Utilities and industrial plants switch motors, transformers and capacitor banks at 24 kV several times a day, in cabinets that nobody opens while they are live. They need a three-pole vacuum contactor that fits their existing busbars and rails. It must stay closed on a few watts, and open by itself when the station battery fails. A fitter must be able to open it by hand with the control dead. It works indoors and arrives on a hoist. The cabinet guards the terminals.

The maker builds medium-voltage switchgear, with its own resin casting and sheet metal shop. It pays for moulds and dies only where a part insulates or repeats by the thousand; fitters assemble each unit by hand. This is a middle-priced product: cost matters, but less than reliability.

| Subject | Target or limit |
|---|---|
| Rating | 24 kV, 630 A, 50 Hz |
| Insulation | 125 kV impulse, IEC 62271-106 |
| Fault current, closed | 25 kA for 1 s, 63 kA peak |
| Heat at 630 A | 50 W at most, three poles |
| Mechanical life | 10,000 operations |
| Control supply | 110 V DC; 5 W at most to stay closed; opens when it fails |
| Opening by hand | 300 N at most |
| Space, width x depth x height | 820 x 330 x 880 mm |
| Mass | 140 kg at most |
| Busbars | poles 250 mm apart; M16 joints 405 and 715 mm above the rails, 112 mm in front of the rail holes' centre |
| Rails | M10 holes on 690 x 130 mm |
| Earth cable | lug for M8 |
| Volume | 500 a year |

---

**What the fault and the spring force ask for**

A 63 kA peak tries to blow the contacts apart, so each pole needs a strong spring. I choose 8 mm wire at 177 N/mm. Compressed by 9.8 mm it gives 1,730 N at touch, and after 4 mm of further travel (the wipe) 2,440 N. The atmosphere on the bellows adds about 150 N. The contacts open by 12 mm, so each crank lifts its rod's end by 16 mm.

The same peak pushes neighbouring poles sideways with 2 x 10⁻⁷ x 63,000² / 0.25 = 3,200 N per metre. I take 700 N at each terminal. Two such loads on one pole give about 500 N m at its foot, or, if it tips on its rim, roughly 2.1 kN in the worst of its four M10 screws.

**Keeping the interrupters' metal out of the air**

Bare interrupters between post insulators would be simplest. But their 96 mm end cups, 250 mm apart, leave 154 mm between phases, and bare metal needs about 220 mm at this impulse level. So each interrupter is cast into epoxy. A 3 mm silicone sleeve lets ceramic and resin expand differently, and 22 mm of epoxy surrounds it. Only the terminals stay bare outside.

Below the interrupter, an epoxy rod with sheds drives the moving contact. The pole's bore needs ribs too, which would trap a mould core. Seven separately moulded shed rings per pole are therefore stacked on a plain core and cast in, as is the niche in which the flexible lead moves. The first bare live metal inside lies 217 mm above the hood, but 225 mm from it round the resin's ledge, and the lead's nut plate lies 222 mm straight above it: little over 220 mm, so this too awaits the impulse test.

**Where the actuator can lie**

Magnets hold the drive at both ends of its stroke, and a pulse in one of two coils moves it. A mechanical latch would also hold without current, but needs its own release and a sliding edge that carries nearly 4 kN at each operation. The magnetic core is already the end stop.

The actuator is 288 mm long over its bearing plates. Standing up, it would raise the box to at least 288 mm and leave 80 mm below the lower terminal's face, whose edge is 368 mm up. Lying along the pole row, it fits a box 200 mm high.

**Gearing three poles to one plunger**

The drive crank has a 115 mm arm for the plunger and a 57.5 mm arm for the rod. The plunger moves 32 mm and resists 3 x 2,440 / 2 + 720 x 45 / 115 = 3,950 N, the second term being the opening spring. I estimate the magnets' hold at 5,400 N, which takes about 1.76 T over the 4,400 mm² of seating face. At 1:1 the plunger would have to hold 7,900 N, or 2.1 T, where electrical steel is saturated.

A long shaft along the row could carry the motion to the other poles. Its cranks would swing front to back, and so would the actuator: 288 mm, plus 32 of stroke and 45 of clevis, is 365 mm in a 330 mm space. Instead a 22 x 15.9 mm bar links three bell cranks as a parallelogram. It stretches only about 0.03 mm under the far poles' load.

Each rod's end block swings on an eccentric with 2 mm of throw. Turned 45 degrees either way, it changes that pole's wipe by 1.4 mm, with the pole in place. A gauge pin on the rod shows the wipe. An oil damper under the third pole takes the last 8 mm of opening.

**Opening without a battery**

A 100,000 microfarad capacitor at 80 V holds 320 J. Closing stores about 32 J in the springs, but losses take more. I estimate that it leaves 58 V in a capacitor that has lost a fifth, and that a hot coil needs 45 V to open again. The control board opens the contactor from this capacitor when the supply fails.

For hand opening, a cam winds up a die spring against the bar until the magnets let go. The spring then throws the bar, so contact speed does not depend on the hand. At the hardest point the spring pushes with about 6,300 N on a 6.3 mm cam arm; over a 205 mm lever that is 190 N before friction.

**A deck that closes its own forces**

Two 7.9 mm cheeks, a bulkhead and three pole plates make a welded frame. It carries poles, linkage and actuator, so switching forces close inside it and not through the 3 mm walls of the box. The pole screws clamp the folded hood between poles and frame. The shaft seats are reamed in line after welding.

This deck drops into a tub of floor and end plates. A 3 mm gap at each end eases it in, and slotted shims then fill the gap. A copper bar earths the deck to a brass M8 boss.

**Processes at 500 a year**

- Pole bodies and rods are cast by pressure gelation. Shed rings, top caps and coil bobbins are moulded.
- The box's and frame's sheet and plate parts are laser cut, bent and welded, so they need no dies; tenons locate the frame's plates. The core sheets, many to a unit, justify stamping.
- Shafts, studs, terminals and stems are turned, and current joints are silvered on at least one side. Interrupters are vacuum brazed.
- The lead is a packet of copper foils with solid pads, 50 x 6.35 mm, so that it flexes through the stroke.
- Magnets, capacitor, damper, die spring, dry bushes, sensors, switches, terminal strip and fasteners are bought.

**Order of assembly**

Braze each interrupter, add guide and sleeve, bolt on the upper terminal, and cast the pole. Pass the lead up the bore and screw it to the lower terminal, then screw the rod into the stem. Weld and ream the frame, fit linkage, damper and trip cam, and lay on the hood. Bolt on the poles, pin the rods, then bolt in the actuator. Fit capacitor and board in the tub, lower the deck on four eye bolts, start its screws, slip in the shims and tighten. Set the wipe, test, and close the covers.

**Check against the brief**

- **Rating and heat:** to be tested, also in switching motors, transformers and capacitor banks to IEC 62271-106. 50 W allows 42 microohms a pole; I expect about 30, or 36 W in all.
- **Impulse, 125 kV:** missed with bare terminals, and the main weak spot. Terminal faces are 177 mm apart between phases, and about 169 mm in a straight line from the hood, against the 220 mm or so that bare metal needs. Before release each terminal needs an insulating boot that overlaps a sleeve on its busbar, and the impulse test and the heat test at 630 A must both be passed with it on. The boot's opening, wall and overlap have still to be worked out, from the busbars' section and the side from which they come, which the buyer must give. The model still has bare terminals, without these boots and sleeves.
- **Fault current:** to be tested. The 317 mm² lead warms by about 36 K in 1 s at 25 kA. Spring force falls to about 1,910 N with 3 mm of contact wear, so the wipe must be reset in time.
- **Life, 10,000 operations:** to be tested.
- **Control supply:** to be tested. The magnets need no coil current, and I expect the waiting board to draw about 3 W. The holding margin is 5,400 / 3,950 = 1.37, but warm, with all three wipes set to their largest, I estimate only 1.13. Opening on supply failure is to be tested.
- **Hand force:** to be tested; estimated at 200 to 260 N with friction. As nobody opens a live cabinet, the knob also needs a linkage through its wall. The model has none yet, and the buyer must say where it can pass.
- **Space:** met as drawn, against 820 x 330 x 880 mm. It takes 746 mm with both handles out, 291 mm with terminal screws and trip knob, and 791 mm in height. The boots must still fit in the 39 mm of depth left.
- **Mass:** met by estimate, about 125 kg against 140 kg. The hoist takes it by eye bolts in four M10 lugs, whose welds must still be worked out for 1,240 N each and load tested.
- **Busbars, rails, earth:** met: poles 250 mm apart, M16 joints 405 and 715 mm up and 112 mm forward, holes for M10 on 690 x 130 mm, and an M8 earth boss.
- **Cost at 500 a year:** not costed.

design.py (build123d, millimetres) builds the pieces and their assembly, and ends with product, the parts list, where each made piece names the folder of its shop programs. Its other words: bodies: what moves as one, the first standing still; joins: how the copies of a body hold; joints: a tree, each at 0 in the pose drawn; after: joints that move first; holds_by: the pair that keeps a setting, or hand, or load; stops: copies that meet at the end of a range; loops: pins that close a linkage; followers: pushed along until they touch; springs: their two ends; order: each copy with the way it comes from, and how far; show: about six seconds of the product at work; stands: false if it is held, hung or bolted down; mounted: what a wall, door or bench holds; yearly: how many are made in a year; spec: the ratings, loads, sizes and flows of such a product; turn: leaves its place by turning; drives: what moves each axis; tools: tool points with their payload; harnesses: wires and cables with their ends, holds and runs, cut to length; fills: oil, gas, sand, potting or vacuum in a vessel, not drawn. Part 1 of 4:

FILE: design.py
"""24 kV 630 A three-pole vacuum contactor with embedded poles and a bistable magnetic drive, drawn open."""

import math

from build123d import *


# Sheet and plate gauges
THIN, SHEET, PLATE, HEAVY, BAR_T, VANE_T = 1.52, 3.04, 6.35, 7.94, 15.88, 19.05
BEND_R, THIN_R = 3, 1.5
COARSE = {3: 0.5, 4: 0.7, 5: 0.8, 6: 1, 8: 1.25, 10: 1.5, 12: 1.75, 16: 2}

# Housing
LENGTH, DEPTH, HEIGHT, SLOPE = 660, 230, 200, 22
SEAM_Z, SEAM_GAP, COVER_FOOT = 159, 1.5, 1
FOOT, FOOT_HOLE_X, FOOT_HOLE_Y = 27.5, 345, 65  # holes for M10 in the cabinet's rails
END_FLANGE, FLOOR_FLANGE, RELIEF = 18, 25, 3
WALL_X = LENGTH / 2 - SHEET
FLANGE_Y = DEPTH / 2 - THIN
CEILING = HEIGHT - SHEET
COVER_END_X, COVER_END_ZS, COVER_LOW_X, COVER_LOW_Z = 319.5, (45, 150), 197, 14
COVER_LOW = [(x, COVER_LOW_Z) for x in (-COVER_LOW_X, 0, COVER_LOW_X)]
COVER_HOLES = [(s * COVER_END_X, z) for s in (-1, 1) for z in COVER_END_ZS] + COVER_LOW
END_BOLT_Y, DECK_BOLT_Z, EARTH_Z = 95, 165, 58
EARTH_BOSS_D, EARTH_BOSS_H = 20, 10
EARTH_COLLAR, EARTH_BAR_W, EARTH_BAR_T, EARTH_BAR_SLOT = 24, 28, 4.76, 3  # 133 mm2 of copper bear 25 kA for 1 s
LUG_Y, LUG_Z, LUG_LEAD, BOND_Z, HOOD_PLAY = 58, 126, 2.5, 140, 0.8
DECK_SHIMS, DECK_SHIM_T, DECK_SHIM_W, DECK_SHIM_SLOT = 4, 0.76, 20, 8.6  # always four at the left end; at the right as many as fill the gap
DECK_GAP = DECK_SHIMS * DECK_SHIM_T
LUG_X = WALL_X - DECK_GAP
EARTH_BAR_L = BOND_Z - EARTH_Z
LIFT_Y, LIFT_Z, LIFT_NOTCH, LIFT_SWEEP = 72, 143, 27, 34  # seats of four eye bolts DIN 580 M10, collar 25 and ring 45, which come out once it is bolted down
HANDLE_Z, HANDLE_SPAN, HANDLE_D, HANDLE_REACH, HANDLE_TAIL, HANDLE_R = 189, 96, 8, 28, 8, 10
POST_D, POST_L, POST_PIVOT = 14, 17, 11
POST_STUD, POST_THREAD, POST_HOLE, DOUBLER_W, DOUBLER_H = 18, 12, 6.2, 16, 34
POST_SLOT, POST_BACK, HANDLE_PIN, HANDLE_EDGE = HANDLE_D + 0.2, POST_PIVOT - HANDLE_TAIL - 1, 3, 0.5
PANE_T = 1.5
STRIP_L, STRIP_H, STRIP_OUT, STRIP_Z = 176, 27, 21, 75.5
STRIP_WAYS, STRIP_PITCH, STRIP_SCREW_Y, STRIP_EAR, STRIP_NECK = 12, 12.5, 82, 5, (150, 14)
STRIP_TAB, TAB_W, TAB_T = 15, 6.3, 0.8  # push-on tabs to IEC 61210
STRIP_YS = [(k - (STRIP_WAYS - 1) / 2) * STRIP_PITCH for k in range(STRIP_WAYS)]

# Pole; its heights count from the top of the hood
POLE_PITCH = 250
POLE_XS = (-POLE_PITCH, 0, POLE_PITCH)
POLE_R, POLE_H = 75, 588
CAP_R, CAP_H = 80, 21
CAP_WALL, CAP_CORNER, CAP_BARB, CAP_BARBS, BARB_L = 2.5, 1.2, 0.6, 3, 26
COLLAR_OUT, COLLAR_H, COLLAR_R = CAP_R - CAP_WALL - 0.1, 12, 2
RIB_R, RIB_Z, RIB_PITCH, RIB_ROOT, RIB_TIP, CRESCENTS, RIBS = 90, 13, 22, 11, 2.5, 3, 7
FLAT_W, FLAT_Y, FLAT_Z = 89, 80, (155, 560)
LOWER_Z, TERMINAL_SPACING = 205, 310
UPPER_Z = LOWER_Z + TERMINAL_SPACING
BOSS_R, BOSS_Y, BOSS_WELL_R, BOSS_BLEND = 47, 110, 42.5, 5
FACE_D, FACE_Y, FACE_T, FACE_BORE, FACE_BURR = 73, 112, 12, 17, 0.4
FACE_SCREW_R, FACE_SCREW_ANGLE, FACE_SINK, FACE_SINK_D, FACE_SCREW_HOLE = 29, 45, 6.5, 12, 6.6
UPPER_CIRCLE, LOWER_CIRCLE = 58, 53
SEAT_Y = FACE_Y - FACE_T
TERMINAL_D, TERMINAL_HEAD, TERMINAL_TAP, TERMINAL_SPARE, FACE_TAP = 70, 24, 30, 1.6, 13
NECK_D, NECK_FLAT, NECK_SEAT, NECK_END, NECK_R, NECK_HOLE, WELL_D = 56, 22, 7, 26, 8, 13, 32
NECK_FLATS = [(1, NECK_FLAT, NECK_END), (-1, NECK_SEAT, 50)]  # side, height, and where the ramp begins
NOSE_Y, NOSE_SCREW_X, NOSE_SCREW_Z, NOSE_SINK, LEAD_SINK_D = 61, 8.5, 25, 11, 14
# Inside, resin covers the lower terminal up to the ledge. Bare live metal is 225 of air from earth, and over 430 along any surface: 18 a kV
ROOM_R, ROOM_H, CHANNEL_W, CHANNEL_R, NICHE_WALL = 47, 286, 56, 3, 3
CHANNEL_Z, CHANNEL_Y, LEDGE_Z, POCKET_Y = 178, 53, 217, 64
BORE_RINGS, BORE_RING_Z, BORE_RING_H, BORE_RING_R, BORE_RING_WALL, BORE_RING_ROOT, BORE_RING_TIP, BORE_RING_DRAFT = 7, 37, 18, 68, 2, 5, 3.5, 0.2
BORE_RING_ZS = [BORE_RING_Z + k * BORE_RING_H for k in range(BORE_RINGS)]
DISH_R, DISH_H = 58, 28
INSERT_D, INSERT_L, INSERT_TAP = 15, 34, 22
FRONT_INSERT, REAR_INSERT = (47.5, -42.5), (31, 54)  # the pole goes on one way only
INSERTS = [(s * x, y) for s in (-1, 1) for x, y in (FRONT_INSERT, REAR_INSERT)]
POLE_SCREW_HOLE, ROD_PORT, PAD_W, PAD_EDGE, BRIDGE_X = 11, 46, 38, 12, 24

# Interrupter
GAP, WIPE, WEAR = 12, 4, 3  # the contacts may burn away by so much
TUBE_D, TUBE_WALL, TUBE_L = 100, 6, 88
CUP_D, CUP_H, CUP_R, CUP_HOLE = 96, 14, 5, 35
LIP_T, LIP_H = 0.6, 6
BOTTLE_Z = 296
RING_Z = BOTTLE_Z + CUP_H + TUBE_L
BOTTLE_H = 2 * (CUP_H + TUBE_L) + THIN
BOTTLE_TOP = BOTTLE_Z + BOTTLE_H
SHIELD_D, SHIELD_NECK, SHIELD_L, SHIELD_T, SHIELD_R = 82, 73, 104, 1.21, 3
RING_BORE, RING_H = SHIELD_D + 0.1, 7
HOOD_D, HOOD_H, HOOD_T, HOOD_R = 56, 28, 0.91, 2.5
STEM_D, STEM_FLATS, STEM_DISC, STEM_COLLAR, STEM_SEAT = 28, 22, 44, 4, 3
STEM_BORE, STEM_BORE_L, STEM_BUSH_L = 16, 24.5, 24
CONTACT_D, CONTACT_T, CONTACT_SLOTS = 58, 12, 6
FIXED_FACE = BOTTLE_Z + 109
MOVING_FACE = FIXED_FACE - GAP
BELLOWS_D, BELLOWS_BORE, BELLOWS_L = 49, 37, 56
BELLOWS_Z = BOTTLE_Z + THIN
BELLOWS_TOP = BELLOWS_Z + BELLOWS_L
FIXED_SHIELD_Z = BOTTLE_TOP - 34
GUIDE_FLANGE, GUIDE_HEX, GUIDE_L, GUIDE_VENT, CUSHION = 52, 44, 36, 4, 3
GUIDE_FLATS = STEM_FLATS + 0.05  # the stem can turn 0.17 degrees: 30 MPa of shear in the bellows
GUIDE_VENTS = [(sx * math.sqrt(STEM_D**2 - STEM_FLATS**2) / 2, sy * (GUIDE_FLATS - GUIDE_VENT) / 2) for sx in (-1, 1) for sy in (-1, 1)]
GETTER_AT = 35

# Lead and insulating rod
CLAMP_Z, CLAMP_H, CLAMP_Y, CLAMP_BACK, CLAMP_HOLE, CLAMP_EDGE = 222, 22, 20, 16, 12.5, 1
CLAMP_SCREW_X, CLAMP_SCREW_Z, CLAMP_SINK = 15.5, 9.5, 8
STEM_Z = CLAMP_Z + CLAMP_H - STEM_SEAT
STEM_FLAT_L = ROOM_H + GUIDE_L + 4 - STEM_Z
LEAD_W, LEAD_CROWN, LEAD_R, LEAD_HOLE, NUT_PLATE_T, NUT_PLATE_W = 50, 277, 14, 8.5, 9.53, 16
ROD_Z, ROD_TOP, ROD_R, WAIST_R, ROD_SHOULDER, WAIST_Z = 16, 217, 31, 20, 128, 131
SKIRT_Z, SKIRT_BORE, ROD_HEX, ROD_HEX_H = 5, 52, 65, 20
ROD_SHEDS = [(z, ROD_R, 41) for z in (36, 55, 74, 93, 112)] + [(z, WAIST_R, 41) for z in (146, 165, 184)] + [(203, WAIST_R, 34)]
STUD_Z, STUD_ROOT, STUD_OUT, STUD_THREAD = 219, 44, 43, 25
SPRING_D, SPRING_WIRE, SPRING_L, SPRING_FREE, SPRING_COILS = 42, 8, 84, 93.8, 6  # 177 N/mm: 1,730 N at touch, 2,440 N closed
POT_D, POT_BORE, POT_TOP, POT_THREAD, POT_PITCH = 50, 43, 6, 45, 1.5
SPANNER_R, SPANNER_HOLE = 15, 4
GAUGE_D, GAUGE_R, GAUGE_L, GAUGE_THREAD, GAUGE_TICKS, TICK_W, TICK_D = 3, 18.5, 70, 10, (1, 2, 3), 0.5, 2.5
NUT_H, BOLT_COLLAR, BOLT_D, BOLT_SHANK, BOLT_THREAD = 10, 6, 16, 16, 23  # the end block is locked on the bench, to a gauge
FLATS, BOLT_FLAT_L = 13, 6
SPRING_Z = ROD_Z + NUT_H + BOLT_COLLAR
BLOCK_W, BLOCK_UP, BLOCK_DOWN, BLOCK_TAP, BLOCK_DRILL, BLOCK_CORE = 31, 31.5, 16, 15.5, 18.2, 10.2

# Linkage
STROKE = 32
PIVOT_Z, ROD_ARM, BAR_ARM, DRIVE_ARM = 176, 57.5, 45, 115
SWING = math.degrees(math.asin(STROKE / 2 / DRIVE_ARM))  # to each side of plumb
SIN, COS = math.sin(math.radians(SWING)), math.cos(math.radians(SWING))
PIVOT_XS = [x - ROD_ARM * COS for x in POLE_XS]
DRIVE_X = PIVOT_XS[2]
ROD_PIN_Z = PIVOT_Z - ROD_ARM * SIN
BAR_XS, BAR_Z = [x - BAR_ARM * SIN for x in PIVOT_XS], PIVOT_Z - BAR_ARM * COS
DRIVE_PIN = (DRIVE_X - DRIVE_ARM * SIN, PIVOT_Z - DRIVE_ARM * COS)
AXIS_Z = PIVOT_Z - DRIVE_ARM
LINK_L = 30
LINK_TILT = math.degrees(math.asin((DRIVE_PIN[1] - AXIS_Z) / LINK_L))
CLEVIS_X = DRIVE_PIN[0] - LINK_L * math.cos(math.radians(LINK_TILT))
PINS = [(x, ROD_PIN_Z) for x in POLE_XS] + [(x, BAR_Z) for x in BAR_XS] + [DRIVE_PIN, (CLEVIS_X, AXIS_Z)]
PIN_D, PIN_BUSH, EYE_R, RUNNING = 12, 14, 12, 0.03
THROW, ECCENTRIC_L = 2, 16.35  # 45 degrees of the eccentric, either way, change a pole's wipe by 1.4
PIN_FLAT, PIN_THREAD, PIN_PITCH, PIN_THREAD_L, PIN_SHORT = 5, 10, 1, 8, 2
FORK = 16.4
FORK_W = FORK + 2 * PLATE
GROOVE_D, GROOVE_W, END_PLAY = 11.5, 1.1, 0.2
SHAFT_D, SHAFT_BUSH, SHAFT_END, DRIVE_END = 20, 23, 32, 56
HUB_D, HUB_SEAT, HUB_L, HUB_PIN, CRANK_R, DRIVE_R = 32, 27, 40, 8, 17.5, 19
CHEEK_Y, CHEEK_Z, CHEEK_X, PIN_PORT, PORT_SHIFT = 22, 146, (-324, 300), 27, 10
CHEEK_OUT = CHEEK_Y + HEAVY
TENON_X, TENON_Z, TENON_L, TENON_H, TENON_PLAY = 40, 26, 16, 2.5, 0.2  # tenons place the cheeks in pole plates and bulkhead for welding, and the frame in the hood
HOOD_PLAY = 0.8  # hood and frame are coated before they meet
BAR_H, TOOTH_W, TOOTH_Z = 22, 22, 176
CLEVIS_BACK, CLEVIS_THROAT = 33, 15
DAMPER_D, DAMPER_PITCH, DAMPER_L, DAMPER_NOSE, DAMPER_THREAD, DAMPER_ROD = 20, 1.5, 79, 3, 68, 6.3
DAMPER_USED, DAMPER_STROKE, DAMPER_OUT = 8, 12.5, 22.5  # it takes about 26 J of each opening, and the core the last 3
DAMPER_X, DAMPER_Z = POLE_XS[2], ROD_PIN_Z - BLOCK_DOWN + DAMPER_USED - DAMPER_OUT
DAMPER_BLOCK_Z, DAMPER_BLOCK_W, DAMPER_BLOCK_L, DAMPER_HOLE, DAMPER_TAP = 115, 40, 28, 6.6, 10
DAMPER_SCREWS = [(s * 12, -s * 7) for s in (-1, 1)]
ANCHOR_X, ANCHOR_Z, ANCHOR_HOLE, HOOK_X, HOOK_PIN = -220, 164, 12.2, -98, 8
HOOK_SLOT, HOOK_SLOT_Z = 8.4, 15
RETURN_D, RETURN_WIRE, RETURN_FREE, RETURN_COILS = 34, 5, 116, 12  # 22 N/mm: 460 N open, 720 N closed
RETURN_X = (ANCHOR_X - (PIN_D + RETURN_WIRE) / 2, HOOK_X + (HOOK_PIN + RETURN_WIRE) / 2)

# Hand trip. The cam winds up the trip spring through a tappet on the bar, until that overcomes the magnets' reserve, with 200 to 260 N at the knob.
# The spring then throws the bar ahead of the cam: the less wipe is left, the more it has stored. Turned on, the cam follows to 25 of the plunger's stroke.
TRIP_X, TRIP_Z, TRIP_D, TRIP_BUSH, TRIP_END, TRIP_FLATS, TRIP_FLAT_L, TRIP_TAP = 142, SEAM_Z, 16, 18, 34, 10, 7.5, 16
CAM_D, CAM_L, CAM_THROW, CAM_REST, CAM_TURN, CAM_GAP = 38, 41, 7, 40, 100, 1
LOBE = Vector(1, 0, 0).rotate(Axis.Y, -CAM_REST)
CAM_PIN, CAM_PIN_Y, STOP_PIN, STOP_R, STOP_DEPTH, STOP_PLAY = 6, -13, 8, 19, 13, 0.2
TRIP_FACE = TRIP_X + CAM_THROW * LOBE.X - CAM_D / 2 - CAM_GAP - 2 * BAR_ARM * SIN  # of the tappet
TAPPET_Z, TAPPET_D, TAPPET_HEAD, TAPPET_PILOT, TAPPET_STEM, TAPPET_THREAD, TAPPET_TRAVEL = 163, 38, 6, 20, 10, 13, 10.5
THROW_D, THROW_BORE, THROW_L, THROW_SEAT = 38.4, 21, 48.5, 4.76  # the trip spring is 51 long, and has 628 N/mm
TOOTH_FACE, TOOTH_FACE_H, TOOTH_FACE_CUT = TRIP_FACE - TAPPET_HEAD - THROW_L - THROW_SEAT, 32.5, 1.5
TOOTH_BACK = TOOTH_FACE + TOOTH_FACE_CUT - TOOTH_W
LEVER_Y, LEVER_L, LEVER_REST, LEVER_W, LEVER_EYE, KNOB_STUD = 120, 205, 55, 20, 15, 20
KNOB = Vector(0, 0, -LEVER_L).rotate(Axis.Y, -LEVER_REST)

# Magnetic actuator
STACK, YOKE, WINDOW, COIL_L, MAGNET_L, MAGNET_T, SIDE_GAP = 70, 39, 21, 58, 64, 12, 1
MAGNET_HOLD, LINER_T = 5400, 0.76
BORE_L = 2 * COIL_L + MAGNET_L
CORE_L, CORE_Y = BORE_L + 2 * YOKE, STACK / 2 + WINDOW + YOKE
SHIM_T = PLATE
PLUNGER_L, PLUNGER_EDGE = BORE_L - STROKE - SHIM_T, 1.5
SLIT_W, SLIT_DEPTH, SLIT_ZS = 1, 25, (21, 7, -7, -21)
END_W, END_H, END_T, END_R, END_LIP, END_LEAD, END_SEAT = 206, 98, 15, 20, 3, 1, 2 * CORE_Y + 0.1
BULKHEAD_X, BULKHEAD_W, BULKHEAD_PORT = 104, 110, 42
CORE_X = BULKHEAD_X - END_T - CORE_L / 2
BACK_X = CORE_X - CORE_L / 2 - END_T
PLUNGER_X = CORE_X - BORE_L / 2 + SHIM_T
PUSH_D, PUSH_BUSH, PUSH_L, TAIL_L, PUSH_FLAT = 16, 18, 86, 86, (4, 16)
PUSH_THREAD, CLEVIS_THREAD, TAIL_THREAD = 20, 26, 26  # the clevis is set by 1.8 either way, for all three poles
RUN_OUT_D, RUN_OUT = 12.2, 3
TIE_L, TIE_HOLE = 317, 8.4
TIES = [(sy * 72, sz * (STACK + TIE_HOLE) / 2) for sy in (-1, 1) for sz in (-1, 1)]
MOUNTS = [(sy * 44, sz * 32) for sy in (-1, 1) for sz in (-1, 1)]
BOBBIN_BORE, BOBBIN_WALL, BOBBIN_W, BOBBIN_L, BOBBIN_DRAFT = STACK + 1.6, 2, 111.4, 57.6, 0.6
LEDGE_X, LEDGE_SPAN, LEDGE_L, LEDGE_T, LEDGE_H = 49, STACK + 0.6, 10, 1.6, 2.5
BARREL_W, BARREL_R, BARREL_ROOT, COIL_W, WINDING_L, LEAD_OUT = BOBBIN_BORE + 2 * BOBBIN_WALL, 3, 0.8, 110, 52.8, -28
COIL_TURNS, COIL_WIRE = 248, 1.8
COIL_XS = [CORE_X + s * (BORE_L - BOBBIN_L) / 2 for s in (1, -1)]  # closing, opening

# Controls
VANE_Y, VANE_W, VANE_L, VANE_R, VANE_PIN = 34, 14, 104, 15, 6
FLAG_SCREWS, FLAG_TAP, FLAG_BEND, FLAG_ARM, FLAG_Y, FLAG_W = (58, 70), 9, 82, 96, 108, 16
WINDOW_XS, WINDOW_Z = [DRIVE_X + s * FLAG_ARM * SIN for s in (-1, 1)], PIVOT_Z - FLAG_ARM * COS
SENSOR_X, SENSOR_Y, SENSOR_Z, SENSOR_NOSE, SENSOR_THREAD, SENSOR_L = 14.7, 47, 130, 8, 35, 50
SWITCH_X, SWITCH_Z, SWITCH_T, SWITCH_PRESSED, SWITCH_SWING = 35.23, 93, 10.3, 6, 6.8
SWITCH_PIVOT, SWITCH_BUTTON, SWITCH_FIXINGS = (-11.5, 8.2), 6.3, [(s * 11.1, -s * 5.15) for s in (-1, 1)]
SWITCH_HOLES = [(s * (SWITCH_X - v), SWITCH_Z - u) for s in (1, -1) for u, v in SWITCH_FIXINGS]  # closed end, open end
SWITCH_TABS = [(-9, -11.45), (17.4, 4.5), (17.4, -1.5)]  # common, normally closed, normally open
BRACKET_HOLES, BRACKET_SHIFT = [(-56, 70), (-56, 88)], 1.5
CAN_X, CAN_Y, CAN_Z, CAN_D, CAN_L, CAN_POST, CAN_PITCH = -266, 92, 72, 90, 170, 9, 31.7
CRADLE_SPAN, CRADLE_W, CRADLE_DROP = 140, 100, 14
CAN_DISC, CAN_DISC_T, CAN_HOLE, CAN_NUT_TAP, TRIM_T, TRIM_LEG, TRIM_ARC = 56, 2, 18, 13, 1.5, 6, 120
CAN_STUDS = [(CAN_X, CAN_Y - y) for y in (22, CRADLE_SPAN - 22)]
BOARD_X, BOARD_Z, BOARD_L, BOARD_W, BOARD_T, BOARD_R, BOARD_HOLE = 220, 80, 160, 100, 1.6, 2, 4.3
BOARD_HOLES = [(sx * 74, sz * 44) for sx in (-1, 1) for sz in (-1, 1)]
BOARD_SOCKETS = {"J1": (46, -26), "J2": (-65, -26), "J3": (-65, 12), "J4": (6, 41)}  # pin 1 of control, capacitor, coils and sensors
SOCKET_PEGS = {"J2": [(6.03, -6.17), (6.03, 6.17)], "J3": [(6.03, -5.17), (6.03, 10.87)], "J4": [(3, 4.32)]}  # Mega-Fit and Micro-Fit headers
CARRIER_Y, STANDOFF_D, STANDOFF_L = -44, 7.1, 12
CARRIER_STUDS = [(BOARD_X + s * 40, CARRIER_Y - 22) for s in (-1, 1)]

# Wiring. A clip is given by its size and the place of its bundle: x, and y on the floor or z on the front cheek.
CLIP_W, CLIP_T, CLIP_GAP, CLIP_REACH = 10, 1.2, 0.2, 8
LOOM_Y = -96
FLOOR_CLIPS = {"left": (7, -205, LOOM_Y), "middle": (7, -70, LOOM_Y), "right": (7, 65, LOOM_Y), "control": (7, 292, LOOM_Y), "auxiliary": (7, 275, 43)}
CHEEK_CLIPS = {"opening coil": (7, -30, 145), "both coils": (8, 75, 145), "open sensor": (4, 168, 145), "closed sensor": (4, 293, 154)}
CLIP_STUDS, CLIP_TAPS = ([(x, v + d / 2 + CLIP_REACH) for d, x, v in clips.values()] for clips in (FLOOR_CLIPS, CHEEK_CLIPS))
PORT_X, PORT_Z, PORT_D, CORD_D = 129, 109, 16, 4.3

# Standard parts: head across, head high, key; washers: bore, outside, thick; nuts: across flats, high
SOCKET = {6: (10, 6, 5), 8: (13, 8, 6), 10: (16, 10, 8), 12: (18, 12, 10), 16: (24, 16, 14)}
PAN = {3: (5.6, 2.4), 4: (8, 3.1), 5: (9.5, 3.7), 6: (12, 4.6)}
WASHER = {4: (4.3, 9, 0.8), 5: (5.3, 10, 1), 8: (8.4, 16, 1.6), 10: (10.5, 20, 2), 16: (17, 30, 3)}
CONICAL = {8: (8.4, 18, 2), 10: (10.5, 23, 2.5), 12: (13, 29, CLAMP_Z - STUD_Z)}  # pressed flat
TOOTHED, SERRATED, LARGE_WASHER = (6.1, 12, 1.2), (8.4, 13, 1.2), (6.4, 18, 1.6)
LOCK = {4: (4.1, 7.6, 0.9), 5: (5.1, 9.2, 1.2), 6: (6.1, 11.8, 1.6), 8: (8.1, 14.8, 2), 10: (10.2, 18.1, 2.2), 16: (16.2, 27.4, 3.5)}
NUT = {3: (5.5, 2.4), 4: (7, 3.2), 5: (8, 4.7), 6: (10, 5.2), 8: (13, 6.8)}
THIN_NUT = {10: (16, 5), 12: (18, 6), 20: (30, 10)}
NYLON_NUT = {4: 5, 5: 6.2, 6: 7, 8: 9.2}  # high over the insert
CLINCH = {4: (5.4, 7.9), 5: (6.4, 8.7)}  # shank, body

UP, DOWN = (Align.CENTER, Align.CENTER, Align.MIN), (Align.CENTER, Align.CENTER, Align.MAX)
RIGHT, LEFT, BACK, FRONT, ABOVE, BELOW = (1, 0, 0), (-1, 0, 0), (0, 1, 0), (0, -1, 0), (0, 0, 1), (0, 0, -1)


def at(point, way):
    """A place whose z axis points that way."""
    return Location(Plane(origin=point, x_dir=(0, way[0], 0) if way[0] else RIGHT, z_dir=way))


def outline(corners, plane=Plane.XZ):
    """A sketch through corners (u, v) or (u, v, radius)."""
    with BuildSketch(plane) as shape:
        with BuildLine():
            Polyline([c[:2] for c in corners], close=True)
        make_face()
        for u, v, radius in (c for c in corners if len(c) == 3):
            fillet(shape.vertices().sort_by_distance((u, v, 0))[0], radius)
    return shape.sketch


def folded(path, t, r, plane):
    """The section of a bent sheet: one face follows the path and the metal lies to its left."""
    points = [Vector(p) for p in path]
    ways = [(b - a).normalized() for a, b in zip(points, points[1:])]
    near, far = [], []
    for p, a, b in zip(points, ways[:1] + ways, ways + ways[-1:]):
        q = p + Vector(-a.Y - b.Y, a.X + b.X) * (t / (1 + a.dot(b)))
        turn = a.cross(b).Z
        radii = ((), ()) if abs(turn) < 1e-9 else ((r + t,), (r,)) if turn > 0 else ((r,), (r + t,))
        near.append((p.X, p.Y, *radii[0]))
        far.append((q.X, q.Y, *radii[1]))
    return outline(near + far[::-1], plane)


def both_sides(half):
    """Corners of one half, followed by their mirror image."""
    return half + [(-c[0], *c[1:]) for c in half[::-1]]


def shed(z, root, tip, thick=RIB_ROOT, nose=RIB_TIP):
    """Corners of a tapered rib with a round tip, going upward."""
    return [(root, z - thick / 2, 3), (tip, z - nose, nose), (tip, z + nose, nose), (root, z + thick / 2, 3)]


def tapped(d, depth, spare=3):
    """The room of a blind tapped hole that runs down from z = 0, drilled so many pitches deeper."""
    core, drilled = (d - COARSE[d]) / 2, depth + spare * COARSE[d]
    with BuildPart() as room:
        revolve(outline([(0, 0), (d / 2, 0), (d / 2, -depth), (core, -depth), (core, -drilled), (0, -drilled - 0.6 * core)]))
    return room.part


def ring(bore, outside, high):
    with BuildPart() as part:
        with BuildSketch():
            Circle(outside / 2)
            Circle(bore / 2, mode=Mode.SUBTRACT)
        extrude(amount=high)
    return part.part


def under_hood(play=0):
    """The two corners of the hood's inside on the +y side, lower first."""
    inset, mitre = SHEET + play, (SHEET + play) * math.tan(math.radians(22.5))
    return [(DEPTH / 2 - inset, HEIGHT - SLOPE - mitre, BEND_R + 1), (DEPTH / 2 - SLOPE - mitre, CEILING, BEND_R + 1)]


# ---------------------------------------------------------------- housing


TRIP_PORT = at((TRIP_X, DEPTH / 2, TRIP_Z), BACK)  # the trip shaft leaves on the seam, at the side away from the terminals


def make_hood():
    half = [(DEPTH / 2, SEAM_Z + SEAM_GAP / 2), (DEPTH / 2, HEIGHT - SLOPE), (DEPTH / 2 - SLOPE, HEIGHT)]
    with BuildPart() as hood:
        extrude(folded(both_sides(half), SHEET, BEND_R, Plane.YZ), LENGTH / 2, both=True)
        with Locations([(x, 0, HEIGHT) for x in POLE_XS]):
            Hole(ROD_PORT / 2)  # for the rod's end
            with Locations(INSERTS):
                Hole(POLE_SCREW_HOLE / 2)
            with Locations([(TENON_X, s * (CHEEK_Y + HEAVY / 2)) for s in (-1, 1)]):
                Box(TENON_L + HOOD_PLAY, HEAVY + HOOD_PLAY, 3 * SHEET, mode=Mode.SUBTRACT)  # under the pole
        with Locations(TRIP_PORT):
            Hole(TRIP_BUSH / 2, SHEET)
    return hood.part


def hood_lug_blank():
    low, high = under_hood()
    step_y = FLANGE_Y - SHEET - BEND_R - 1
    with BuildPart() as blank:
        corners = [(LUG_Y, LUG_Z, 8), (step_y, LUG_Z, 8), (step_y, SEAM_Z + 2, 1), (low[0], SEAM_Z + 2), low, high, (LUG_Y, CEILING)]
        extrude(outline(corners, Plane.YZ), HEAVY / 2, both=True)
    return blank.part


def make_hood_lug():
    with BuildPart() as lug:
        add(hood_lug_blank())
        for s in (-1, 1):  # the bevels lead the deck in between the end plates
            extrude(outline([(s * (HEAVY / 2 - LUG_LEAD), LUG_Z), (s * HEAVY / 2, LUG_Z), (s * HEAVY / 2, LUG_Z + LUG_LEAD)]), DEPTH, both=True, mode=Mode.SUBTRACT)
        with Locations(at((0, END_BOLT_Y, DECK_BOLT_Z), RIGHT)):
            Hole(4)
        with Locations(at((0, LIFT_Y, LIFT_Z), RIGHT), at((0, END_BOLT_Y, BOND_Z), RIGHT)):
            Hole(5)  # for an eye bolt, and in one lug for the earth bar
    return lug.part


def make_deck_shim():
    with BuildPart() as shim:  # it slides over the deck screw from the eye bolt's notch
        with BuildSketch():
            RectangleRounded(DECK_SHIM_W, DECK_SHIM_W, 2)
            with Locations((DECK_SHIM_W / 2, 0)):
                SlotCenterToCenter(DECK_SHIM_W, DECK_SHIM_SLOT, mode=Mode.SUBTRACT)
        extrude(amount=DECK_SHIM_T)
    return shim.part


def make_handle_doubler():
    with BuildPart() as doubler:  # it spreads a post's moment over the end plate
        with BuildSketch():
            with Locations((0, CEILING - HANDLE_Z - 0.3)):
                RectangleRounded(DOUBLER_W, DOUBLER_H, 2, align=(Align.CENTER, Align.MAX))
            Circle(POST_HOLE / 2, mode=Mode.SUBTRACT)
        extrude(amount=PLATE)
    return doubler.part


def end_plate():
    """What both ends share; the outer face lies at x = 0 and the foot points to +x."""
    root = FLANGE_Y - SHEET - BEND_R
    low, top = FLOOR_FLANGE + 0.5, SEAM_Z
    corner = under_hood(HOOD_PLAY)
    half = [(FLANGE_Y, SHEET + BEND_R + 1), (FLANGE_Y, low - RELIEF), (root - RELIEF, low - RELIEF, 1.4), (root - RELIEF, low, 1.4), (root - 1, low),
            (root - 1, top), (root - RELIEF, top, 1.4), (root - RELIEF, top + RELIEF, 1.4), (corner[0][0], top + RELIEF), *corner]
    flanges = [(-END_FLANGE, -FLANGE_Y), (0, -FLANGE_Y), (0, FLANGE_Y), (-END_FLANGE, FLANGE_Y)]
    with BuildPart() as plate:
        extrude(outline(both_sides(half), Plane.YZ), SHEET, dir=LEFT)
        extrude(folded(flanges, SHEET, BEND_R, Plane.XY.offset(low)), top - low, dir=ABOVE)
        extrude(folded([(-SHEET, half[0][1]), (-SHEET, 0), (FOOT, 0)], SHEET, BEND_R, Plane.XZ), FLANGE_Y, both=True)
        fillet(plate.edges().filter_by(Axis.Z).group_by(Axis.X)[-1], 1.5)
        with Locations([(FOOT_HOLE_X - LENGTH / 2, s * FOOT_HOLE_Y) for s in (-1, 1)]):
            Hole(5.5)
        with Locations([at((COVER_END_X - LENGTH / 2, 0, z), FRONT) for z in COVER_END_ZS]):
            Hole(CLINCH[5][0] / 2)
        with Locations([at((0, s * END_BOLT_Y, DECK_BOLT_Z), RIGHT) for s in (-1, 1)]):
            Hole(4.5, SHEET)
        with Locations([at((0, s * HANDLE_SPAN / 2, HANDLE_Z), RIGHT) for s in (-1, 1)]):
            Hole(POST_HOLE / 2, SHEET)
        with BuildSketch(Plane.YZ):
            with Locations([(s * LIFT_Y, HEIGHT) for s in (-1, 1)]):
                SlotCenterToCenter(2 * (HEIGHT - LIFT_Z), LIFT_NOTCH, rotation=90)  # the deck is lowered in on its eye bolts
            with Locations([(s * LIFT_Y, LIFT_Z) for s in (-1, 1)]):
                Circle(LIFT_SWEEP / 2)  # here their rings turn, clear of handle, post and screw
        extrude(amount=-SHEET, mode=Mode.SUBTRACT)
    return plate.part


def make_left_end_plate():
    with BuildPart() as plate:
        add(end_plate())
        with Locations(at((0, END_BOLT_Y, EARTH_Z), RIGHT)):
            Hole(EARTH_BOSS_D / 2, SHEET)
    return plate.part


def make_right_end_plate():
    with BuildPart() as plate:
        add(end_plate())
        with BuildSketch(Plane.YZ):
            with Locations((-END_BOLT_Y, EARTH_Z)):
                Circle(3.3)
            with Locations((0, STRIP_Z)):
                RectangleRounded(STRIP_NECK[0] + 1, STRIP_NECK[1] + 1, 1.5)
                with Locations((-STRIP_SCREW_Y, 0), (STRIP_SCREW_Y, 0)):
                    Circle(CLINCH[4][0] / 2)
        extrude(amount=-SHEET, mode=Mode.SUBTRACT)
    return plate.part


def make_floor_pan():
    with BuildPart() as pan:
        extrude(folded(both_sides([(-FLANGE_Y, FLOOR_FLANGE), (-FLANGE_Y, 0)]), SHEET, BEND_R, Plane.YZ), WALL_X, both=True)
        with Locations([at((x, 0, z), FRONT) for x, z in COVER_LOW]):
            Hole(CLINCH[5][0] / 2)
        with Locations(CAN_STUDS + CARRIER_STUDS):
            Hole(2.5)
        with Locations(CLIP_STUDS):
            Hole(2)
    return pan.part


def make_front_cover():
    with BuildPart() as cover:
        with BuildSketch(Plane.XZ):
            with Locations((0, COVER_FOOT)):
                RectangleRounded(LENGTH, SEAM_Z - SEAM_GAP / 2 - COVER_FOOT, 1.5, align=(Align.CENTER, Align.MIN))
            with Locations(COVER_HOLES):
                Circle(2.9, mode=Mode.SUBTRACT)
        extrude(amount=THIN)
    return cover.part


def make_rear_cover():
    with BuildPart() as cover:
        add(make_front_cover())
        with Locations([at((x, 0, WINDOW_Z), FRONT) for x in WINDOW_XS]):
            Hole(7)  # the flag stands behind one when open, behind the other when closed
        with Locations(Pos(0, -DEPTH / 2, 0) * TRIP_PORT):
            Hole(TRIP_BUSH / 2)
    return cover.part


def make_window_pane():
    with BuildPart() as pane:
        with BuildSketch():
            RectangleRounded(64, 38, 3)
        extrude(amount=PANE_T)
    return pane.part


def make_earth_boss():
    """M8, for a cable lug with an 8.4 hole. It goes through the plate from inside, up to its collar at z = 0, and the earth bar is screwed to the collar's back."""
    r, collar, top, tail = EARTH_BOSS_D / 2 - 0.05, EARTH_COLLAR / 2, SHEET + EARTH_BOSS_H, -DECK_GAP - HEAVY
    with BuildPart() as boss:
        revolve(outline([(0, tail), (collar, tail), (collar, 0), (r, 0), (r, top - 0.5), (r - 0.5, top), (0, top)]))
        Hole(4)
    return boss.part


def make_earth_bar():
    with BuildPart() as bar:  # from the earth boss to the deck
        with BuildSketch():
            with Locations((EARTH_BAR_L / 2, 0)):
                SlotCenterToCenter(EARTH_BAR_L, EARTH_BAR_W)
            Circle(4.5, mode=Mode.SUBTRACT)
            with Locations((EARTH_BAR_L, 0)):
                SlotCenterToCenter(EARTH_BAR_SLOT, 11, mode=Mode.SUBTRACT)
        extrude(amount=EARTH_BAR_T)
    return bar.part


def make_handle():
    y = HANDLE_SPAN / 2
    with BuildPart() as handle:
        with BuildLine() as path:
            FilletPolyline((-HANDLE_TAIL, -y), (HANDLE_REACH, -y), (HANDLE_REACH, y), (-HANDLE_TAIL, y), radius=HANDLE_R)
        with BuildSketch(Plane(origin=(-HANDLE_TAIL, -y, 0), z_dir=RIGHT)):
            Circle(HANDLE_D / 2)
        sweep(path=path.line)
        chamfer(handle.edges().group_by(Axis.X)[0], HANDLE_EDGE)
        with Locations(at((0, 0, 0), FRONT)):
            Hole(HANDLE_PIN / 2)
    return handle.part


def post_bar():
    r = POST_D / 2
    with BuildPart() as bar:
        revolve(outline([(-POST_STUD, 0), (-POST_STUD, 2.4), (0.6 - POST_STUD, 3), (0, 3), (0, r), (POST_L - 1, r), (POST_L, r - 1), (POST_L, 0)]), Axis.X)
    return bar.part


def make_handle_post():
    leg = HANDLE_D / 2
    with BuildPart() as post:
        add(post_bar())
        with Locations((POST_PIVOT - leg, 0, 0)):
            Box(POST_L, POST_SLOT, POST_D, align=(Align.MIN, Align.CENTER, Align.CENTER), mode=Mode.SUBTRACT)  # its floor stops the folded handle
        with BuildSketch(Plane.YZ.offset(POST_BACK)):
            with Locations((0, POST_D - leg)):
                SlotOverall(2 * POST_D, POST_SLOT, rotation=90)  # its round end takes the tail of the lifted handle
        extrude(amount=POST_L, mode=Mode.SUBTRACT)
        with Locations(at((POST_PIVOT, 0, 0), FRONT)):
            Hole(HANDLE_PIN / 2)
    return post.part


# ---------------------------------------------------------------- pole


def upper_terminal_bar():
    r, neck = TERMINAL_D / 2, NECK_D / 2
    step = TERMINAL_HEAD - SEAT_Y
    with BuildPart() as bar:
        revolve(outline([(0, -SEAT_Y), (r, -SEAT_Y), (r, step, 3), (neck, step, 3), (neck, NECK_END, 6), (0, NECK_END)], Plane.XY), Axis.Y)
        for s, high, ramp in NECK_FLATS:
            flat = [(high - ramp - neck - 1, s * (neck + 1)), (-ramp, s * high, NECK_R), (NECK_END + 1, s * high), (NECK_END + 1, s * (neck + 1))]
            extrude(outline(flat, Plane.YZ), r, both=True, mode=Mode.SUBTRACT)
    return bar.part


def lower_terminal_bar():
    r, middle = TERMINAL_D / 2, TERMINAL_HEAD - SEAT_Y
    with BuildPart() as bar:  # the waist keys it into the resin
        waist = [(r, middle - 7, 2), (r - 2, middle - 3, 2), (r - 2, middle + 3, 2), (r, middle + 7, 2)]
        revolve(outline([(0, -SEAT_Y), (r, -SEAT_Y), *waist, (r, -NOSE_Y, 2.5), (0, -NOSE_Y)], Plane.XY), Axis.Y)
    return bar.part


def face_screw_places():
    return PolarLocations(FACE_SCREW_R, 2, FACE_SCREW_ANGLE, rotate=False)


def make_upper_terminal():
    with BuildPart() as block:
        add(upper_terminal_bar())
        Hole(NECK_HOLE / 2)
        centre, small = tapped(16, TERMINAL_TAP, TERMINAL_SPARE), tapped(6, FACE_TAP)
        with Locations(at((0, -SEAT_Y, 0), FRONT)):
            add(centre, mode=Mode.SUBTRACT)
            with face_screw_places():
                add(small, mode=Mode.SUBTRACT)
    return block.part


def make_lower_terminal():
    with BuildPart() as block:
        add(lower_terminal_bar())
        centre, small = tapped(16, TERMINAL_TAP, TERMINAL_SPARE), tapped(6, FACE_TAP)
        with Locations(at((0, -SEAT_Y, 0), FRONT)):
            add(centre, mode=Mode.SUBTRACT)
            with face_screw_places():
                add(small, mode=Mode.SUBTRACT)
            with Locations((-NOSE_SCREW_X, NOSE_SCREW_Z), (NOSE_SCREW_X, NOSE_SCREW_Z)):
                CounterBoreHole(LEAD_HOLE / 2, LEAD_SINK_D / 2, NOSE_SINK)
    return block.part


def face_disc():
    with BuildPart() as disc:
        Cylinder(FACE_D / 2, FACE_T, align=DOWN)
        fillet(disc.edges().sort_by(Axis.Z)[-1], 1)
    return disc.part


def terminal_face(circle, thread):
    """Seat for a busbar or lug with a 17 hole, under an ISO metric M16 screw."""
    with BuildPart() as face:
        add(face_disc())
        Hole(FACE_BORE / 2)
        with PolarLocations(circle / 2, 4):
            CounterSinkHole(thread / 2, thread / 2 + FACE_BURR, counter_sink_angle=90)
        with face_screw_places():
            CounterBoreHole(FACE_SCREW_HOLE / 2, FACE_SINK_D / 2, FACE_SINK)
    return face.part


def make_upper_face():
    return terminal_face(UPPER_CIRCLE, 8)


def make_lower_face():
    return terminal_face(LOWER_CIRCLE, 6)


def insert_bar():
    r = INSERT_D / 2
    with BuildPart() as bar:  # knurled, with a groove for the resin
        revolve(outline([(0, 0), (r, 0), (r, 13), (r - 1, 14), (r - 1, 18), (r, 19), (r, INSERT_L, 3.5), (0, INSERT_L)]))
    return bar.part


def make_foot_insert():
    with BuildPart() as insert:
        add(insert_bar())
        add(tapped(10, INSERT_TAP), rotation=(180, 0, 0), mode=Mode.SUBTRACT)
    return insert.part


def bottle_side(skin):
    """Corners of the interrupter's outside from the lower cup up, grown by a skin."""
    cup, tube = CUP_D / 2, TUBE_D / 2
    if skin:
        return [(tube + skin, -skin, CUP_R + skin), (tube + skin, BOTTLE_H + skin, CUP_R + skin)]
    return [(cup, 0, CUP_R + THIN), (cup, CUP_H), (tube, CUP_H), (tube, BOTTLE_H - CUP_H), (cup, BOTTLE_H - CUP_H), (cup, BOTTLE_H, CUP_R + THIN)]


def hexagon(across, corner, z):
    with BuildSketch(Plane.XY.offset(z)) as shape:
        RegularPolygon(across / 2, 6, major_radius=False, rotation=30)
        fillet(vertices(), corner)
    return shape.sketch


def bottle_envelope(skin):
    """The room that the interrupter takes in a mould, with its guide and fixed stem."""
    guide, stem = ROOM_H - BOTTLE_Z, UPPER_Z - NECK_SEAT - BOTTLE_Z
    flange = [] if skin else [(GUIDE_FLANGE / 2, -CUSHION), (GUIDE_FLANGE / 2, 0)]
    with BuildPart() as bottle:
        revolve(outline([(0, guide), (CUP_HOLE / 2, guide), (CUP_HOLE / 2, -CUSHION), *flange, *bottle_side(skin), (STEM_DISC / 2, BOTTLE_H + skin), (STEM_DISC / 2, stem), (0, stem)]))
        extrude(hexagon(GUIDE_HEX, 3, guide), -CUSHION - guide)
    return bottle.part


def lead_room(wall):
    """The room that the lead takes in front of the bore, grown by a wall: the channel by which it comes up, and its pocket above the ledge."""
    with BuildPart() as room:
        for z, reach in ((CHANNEL_Z, CHANNEL_Y), (LEDGE_Z, POCKET_Y)):
            with BuildSketch(Plane.XY.offset(z - wall)):
                RectangleRounded(CHANNEL_W + 2 * wall, reach + wall, CHANNEL_R + wall, align=(Align.CENTER, Align.MAX))
                Circle(ROOM_R, mode=Mode.SUBTRACT)
            extrude(amount=ROOM_H - z + 2 * wall)
    return room.part


def make_lead_niche():
    """Bonded to the lower terminal and cast in, it lies against the mould's plain core and keeps the lead's room free."""
    outside, inside, terminal = lead_room(NICHE_WALL), lead_room(0), lower_terminal_bar()
    with BuildPart() as niche:
        add(outside)
        add(inside, mode=Mode.SUBTRACT)
        with Locations((0, 0, LOWER_Z)):
            add(terminal, mode=Mode.SUBTRACT)
    return niche.part


def make_shed_ring():
    """Bonded into a stack and cast in, these rib the pole's bore. Their tips centre them on the mould's plain core."""
    tip, rim, wall = ROOM_R + 0.1, BORE_RING_R - BORE_RING_DRAFT, BORE_RING_R - BORE_RING_WALL
    with BuildPart() as shed_ring:
        revolve(outline([(tip, 0, 1.5), (BORE_RING_R, 0), (rim, BORE_RING_H), (wall, BORE_RING_H), (wall - BORE_RING_DRAFT, BORE_RING_ROOT, 3), (tip, BORE_RING_TIP, 1.5)]))
    return shed_ring.part


def rod_room():
    """What the mould's core, the shed rings and the lead's niche keep free of resin."""
    wall, lip, last = BORE_RING_R - BORE_RING_WALL / 2, ROOM_R + 2, BORE_RING_ZS[-1]
    flutes = [(ROOM_R, BORE_RING_Z), (wall, BORE_RING_Z), (wall, last + 1), (lip, last + 1), (lip, last + BORE_RING_TIP), (ROOM_R, last + BORE_RING_TIP)]
    niche = lead_room(NICHE_WALL)
    with BuildPart() as room:
        revolve(outline([(0, 0), (ROOM_R, 0), *flutes, (ROOM_R, ROOM_H), (0, ROOM_H)]))
        add(niche)
    return room.part


def make_pole_body():
    rib_zs = [RIB_Z + k * RIB_PITCH for k in range(RIBS)]
    offset, seat = RIB_R - POLE_R, UPPER_Z + NECK_FLAT
    trunk = [(0, 0), (POLE_R, 0, 1.5), *(c for z in rib_zs[CRESCENTS:] for c in shed(z, POLE_R, RIB_R)),
             (POLE_R, POLE_H - COLLAR_H), (COLLAR_OUT, POLE_H - COLLAR_H, COLLAR_R), (COLLAR_OUT - 0.3, POLE_H, 2), (0, POLE_H)]
    boss = [(0, -50), (BOSS_R + 1.5, -50), (BOSS_R, -BOSS_Y, 2), (BOSS_WELL_R, -BOSS_Y, 2), (BOSS_WELL_R - 1, 0.5 - SEAT_Y, 2), (0, 0.5 - SEAT_Y)]
    blend = [(0, 1 - FLAT_Y), (BOSS_R + BOSS_BLEND + 2, 1 - FLAT_Y), (BOSS_R + BOSS_BLEND + 2, 0.1 - FLAT_Y), (BOSS_R + 0.5, 0.1 - FLAT_Y, BOSS_BLEND), (BOSS_R + 0.5, -SEAT_Y), (0, -SEAT_Y)]
    dish = [(0, seat), (WELL_D / 2, seat), (WELL_D / 2 + 1, POLE_H - DISH_H, 4), (DISH_R - 2, POLE_H - DISH_H, 8), (DISH_R, POLE_H), (0, POLE_H)]
    room, shed_ring, bottle, upper, lower, insert = rod_room(), make_shed_ring(), bottle_envelope(CUSHION), upper_terminal_bar(), lower_terminal_bar(), insert_bar()
    with BuildPart() as pole:
        revolve(outline(trunk, Plane.YZ))
        for z in rib_zs[:CRESCENTS]:  # these run out at the mould's parting
            crescent = [c[:2] if k in (0, 3) else c for k, c in enumerate(shed(z, POLE_R - offset - 2, POLE_R))]
            revolve(outline(crescent, Plane.YZ.shift_origin((0, -offset, 0))), Axis((0, -offset, 0), ABOVE))
        with BuildPart() as strip:
            with BuildSketch(Plane.XZ.offset(FLAT_Y)):
                with Locations((0, sum(FLAT_Z) / 2)):
                    RectangleRounded(FLAT_W, FLAT_Z[1] - FLAT_Z[0], 4)
            extrude(amount=-26, taper=-2)
            fillet(strip.faces().sort_by(Axis.Y)[0].edges(), 2.5)
        with BuildPart():  # the bosses blend into the flat
            for z in (LOWER_Z, UPPER_Z):
                revolve(outline(blend, Plane.XY.offset(z)), Axis((0, 0, z), BACK))
            extrude(strip.faces().sort_by(Axis.Y)[0], 2 * BOSS_BLEND, mode=Mode.INTERSECT)
        for z in (LOWER_Z, UPPER_Z):
            revolve(outline(boss, Plane.XY.offset(z)), Axis((0, 0, z), BACK))
        revolve(outline(dish), mode=Mode.SUBTRACT)
        add(room, mode=Mode.SUBTRACT)
        with Locations([(0, 0, z) for z in BORE_RING_ZS]):
            add(shed_ring, mode=Mode.SUBTRACT)
        with Locations((0, 0, BOTTLE_Z)):
            add(bottle, mode=Mode.SUBTRACT)
        with Locations((0, 0, UPPER_Z)):
            add(upper, mode=Mode.SUBTRACT)
        with Locations((0, 0, LOWER_Z)):
            add(lower, mode=Mode.SUBTRACT)
        with Locations(INSERTS):
            add(insert, mode=Mode.SUBTRACT)
    return pole.part

def make_top_cap():
    inner, rim = CAP_R - CAP_WALL, CAP_WALL - CAP_H
    tip, root, crest = COLLAR_OUT - CAP_BARB, inner + 0.5, 0.5 - COLLAR_H
    with BuildPart() as barb:  # ramped both ways: a hand presses the cap on and pulls it off
        extrude(outline([(root, rim + 0.5), (tip, crest - 2), (tip, crest), (root, crest + root - tip)]), BARB_L / 2, both=True)
    with BuildPart() as cap:
        revolve(outline([(0, 0), (0, CAP_WALL), (CAP_R - 0.3, CAP_WALL, CAP_CORNER + CAP_WALL), (CAP_R, rim, 1), (inner + 0.1, rim), (inner - 0.3, 0, CAP_CORNER)], Plane.YZ))
        with PolarLocations(0, CAP_BARBS):
            add(barb.part)
    return cap.part


# ---------------------------------------------------------------- interrupter


def make_ceramic_tube():
    with BuildPart() as tube:
        add(ring(TUBE_D - 2 * TUBE_WALL, TUBE_D, TUBE_L))
        chamfer(tube.edges().filter_by(GeomType.CIRCLE), 0.5)
    return tube.part


def make_end_cup():
    with BuildPart() as cup:
        revolve(folded([(CUP_HOLE / 2, 0), (CUP_D / 2, 0), (CUP_D / 2, CUP_H)], THIN, CUP_R, Plane.XZ))
        with Locations((0, 0, CUP_H)):
            Hole(CUP_D / 2 - LIP_T, LIP_H)  # the thin lip gives as the braze cools, and spares the ceramic
    return cup.part


def make_end_shield():
    with BuildPart() as shield:
        revolve(folded([(STEM_D / 2, 0), (HOOD_D / 2, 0), (HOOD_D / 2, HOOD_H)], HOOD_T, HOOD_R, Plane.XZ))
    return shield.part


def make_shield_ring():
    with BuildPart() as flange:  # its collar is brazed round the vapour shield
        revolve(folded([(RING_BORE / 2, RING_H), (RING_BORE / 2, 0), (TUBE_D / 2, 0)], THIN, THIN_R, Plane.XZ))
    return flange.part


def make_vapour_shield():
    r, neck, end = SHIELD_D / 2, SHIELD_NECK / 2, SHIELD_L / 2
    with BuildPart() as shield:
        revolve(folded([(neck, -end), (r, -end), (r, end), (neck, end)], SHIELD_T, SHIELD_R, Plane.XZ))  # rims rolled in, out of the field
    return shield.part


def make_fixed_stem():
    """Its terminal face lies at z = 0."""
    top = UPPER_Z - NECK_SEAT
    cup, shield, tip = BOTTLE_TOP - top, FIXED_SHIELD_Z + HOOD_T - top, FIXED_FACE + CONTACT_T - STEM_SEAT - top
    with BuildPart() as stem:
        revolve(outline([(0, 0), (STEM_DISC / 2, 0), (STEM_DISC / 2, cup), (CUP_HOLE / 2 - 0.04, cup), (CUP_HOLE / 2 - 0.04, shield),
                         (STEM_D / 2 - 0.04, shield), (STEM_D / 2 - 0.04, tip), (0, tip)]))
        Hole(STEM_BORE / 2, STEM_BORE_L)
    return stem.part


def make_moving_stem():
    r = STEM_D / 2 - 0.04
    collar, tip = BELLOWS_TOP + HOOD_T - STEM_Z, MOVING_FACE - CONTACT_T + STEM_SEAT - STEM_Z
    with BuildPart() as stem:
        revolve(outline([(0, 0), (r - 0.5, 0), (r, 0.5), (r, collar), (CUP_HOLE / 2, collar), (CUP_HOLE / 2, collar + STEM_COLLAR, 2), (r, collar + STEM_COLLAR), (r, tip), (0, tip)]))
        with Locations([(0, s * (STEM_FLATS / 2 + 2)) for s in (-1, 1)]):
            Box(STEM_D, 4, STEM_FLAT_L, align=UP, mode=Mode.SUBTRACT)  # in the guide, they hold the stem while the rod is tightened
        Cylinder(STEM_BORE / 2, STEM_BORE_L, align=UP, mode=Mode.SUBTRACT)
    return stem.part


def make_stem_bush():
    """It carries the M12 thread, as the furnace leaves the copper soft."""
    with BuildPart() as bush:
        Cylinder(STEM_BORE / 2 - 0.03, STEM_BUSH_L, align=UP)
        chamfer(bush.edges().filter_by(GeomType.CIRCLE), 0.5)
        Hole(6)
    return bush.part


def make_fixed_contact():
    with BuildPart() as contact:
        revolve(outline([(0, 0), (CONTACT_D / 2, 0, 3), (CONTACT_D / 2, CONTACT_T, 3), (STEM_D / 2, CONTACT_T), (STEM_D / 2, CONTACT_T - STEM_SEAT), (0, CONTACT_T - STEM_SEAT)]))
        with BuildSketch():
            with PolarLocations(18, CONTACT_SLOTS):
                with Locations(Location((0, 0), 65) * Pos(11, 0)):
                    SlotCenterToCenter(22, 3.5)  # oblique slots drive the arc round the rim
        extrude(amount=CONTACT_T, mode=Mode.SUBTRACT)
    return contact.part


def make_moving_contact():
    with BuildPart() as contact:
        add(make_fixed_contact())
        mirror(about=Plane.XY, mode=Mode.REPLACE)
    return contact.part


def make_bellows():
    return ring(BELLOWS_BORE, BELLOWS_D, BELLOWS_L)  # the room of its convolutions


def make_getter():
    with BuildPart() as getter:
        Cylinder(5, 2, align=DOWN)
    return getter.part


def guide_bore():
    with BuildSketch() as bore:
        Circle(STEM_D / 2 + 0.05)
        Rectangle(2 * STEM_D, GUIDE_FLATS, mode=Mode.INTERSECT)
    return bore.sketch


def make_stem_guide():
    flange = BOTTLE_Z - ROOM_H
    with BuildPart() as guide:
        r = CUP_HOLE / 2
        revolve(outline([(0, 0), (r, 0), (r, flange - CUSHION), (GUIDE_FLANGE / 2, flange - CUSHION), (GUIDE_FLANGE / 2, flange),
                         (r - 0.05, flange), (r - 0.05, GUIDE_L - 1), (r - 0.6, GUIDE_L), (0, GUIDE_L)]))
        extrude(hexagon(GUIDE_HEX, 3, 0), flange - CUSHION)  # cast in, it passes the rod's tightening torque to the pole
        extrude(guide_bore(), GUIDE_L, mode=Mode.SUBTRACT)
        with Locations(GUIDE_VENTS):
            Hole(GUIDE_VENT / 2)  # beside the flats, they clear the stem's corners and vent the bellows
    return guide.part


def make_cushion_sleeve():
    top = [(STEM_DISC / 2, BOTTLE_H + CUSHION), (STEM_DISC / 2, BOTTLE_H)]
    with BuildPart() as sleeve:
        revolve(outline([(GUIDE_FLANGE / 2, -CUSHION), *bottle_side(CUSHION), *top, *bottle_side(0)[::-1], (GUIDE_FLANGE / 2, 0)]))
    return sleeve.part


# ---------------------------------------------------------------- lead and insulating rod


def make_stem_clamp():
    with BuildPart() as clamp:
        with BuildSketch():
            with Locations((0, CLAMP_BACK)):
                RectangleRounded(LEAD_W, CLAMP_Y + CLAMP_BACK, 2, align=(Align.CENTER, Align.MAX))
        extrude(amount=CLAMP_H)
        chamfer(clamp.edges().filter_by(Plane.XY), CLAMP_EDGE)
        with Locations((0, 0, CLAMP_H)):
            CounterBoreHole(CLAMP_HOLE / 2, STEM_D / 2, STEM_SEAT)
        with Locations([at((s * CLAMP_SCREW_X, CLAMP_BACK, CLAMP_SCREW_Z), BACK) for s in (-1, 1)]):
            CounterBoreHole(LEAD_HOLE / 2, LEAD_SINK_D / 2, CLAMP_SINK)
    return clamp.part


def make_flexible_lead():
    """Laminated copper: 127 foils of 0.05 that slide on each other between two solid pads; z = 0 is the lower terminal's axis."""
    foot, crown = CLAMP_Z - LOWER_Z, LEAD_CROWN - LOWER_Z
    path = [(-CLAMP_Y, foot), (-CLAMP_Y, crown), (-NOSE_Y, crown), (-NOSE_Y, foot)]
    with BuildPart() as lead:
        extrude(folded(path, PLATE, LEAD_R, Plane.YZ), LEAD_W / 2, both=True)
        with Locations([at((s * NOSE_SCREW_X, -NOSE_Y, NOSE_SCREW_Z), FRONT) for s in (-1, 1)]):
            Hole(LEAD_HOLE / 2, PLATE)
        with Locations([at((s * CLAMP_SCREW_X, -CLAMP_Y, foot + CLAMP_SCREW_Z), BACK) for s in (-1, 1)]):
            Hole(LEAD_HOLE / 2, PLATE)
    return lead.part


def nut_plate(screw_x):
    with BuildPart() as plate:
        with BuildSketch():
            RectangleRounded(LEAD_W, NUT_PLATE_W, 6)
            with Locations((-screw_x, 0), (screw_x, 0)):
                Circle(4, mode=Mode.SUBTRACT)
        extrude(amount=NUT_PLATE_T)
    return plate.part


def make_terminal_nut_plate():
    return nut_plate(NOSE_SCREW_X)
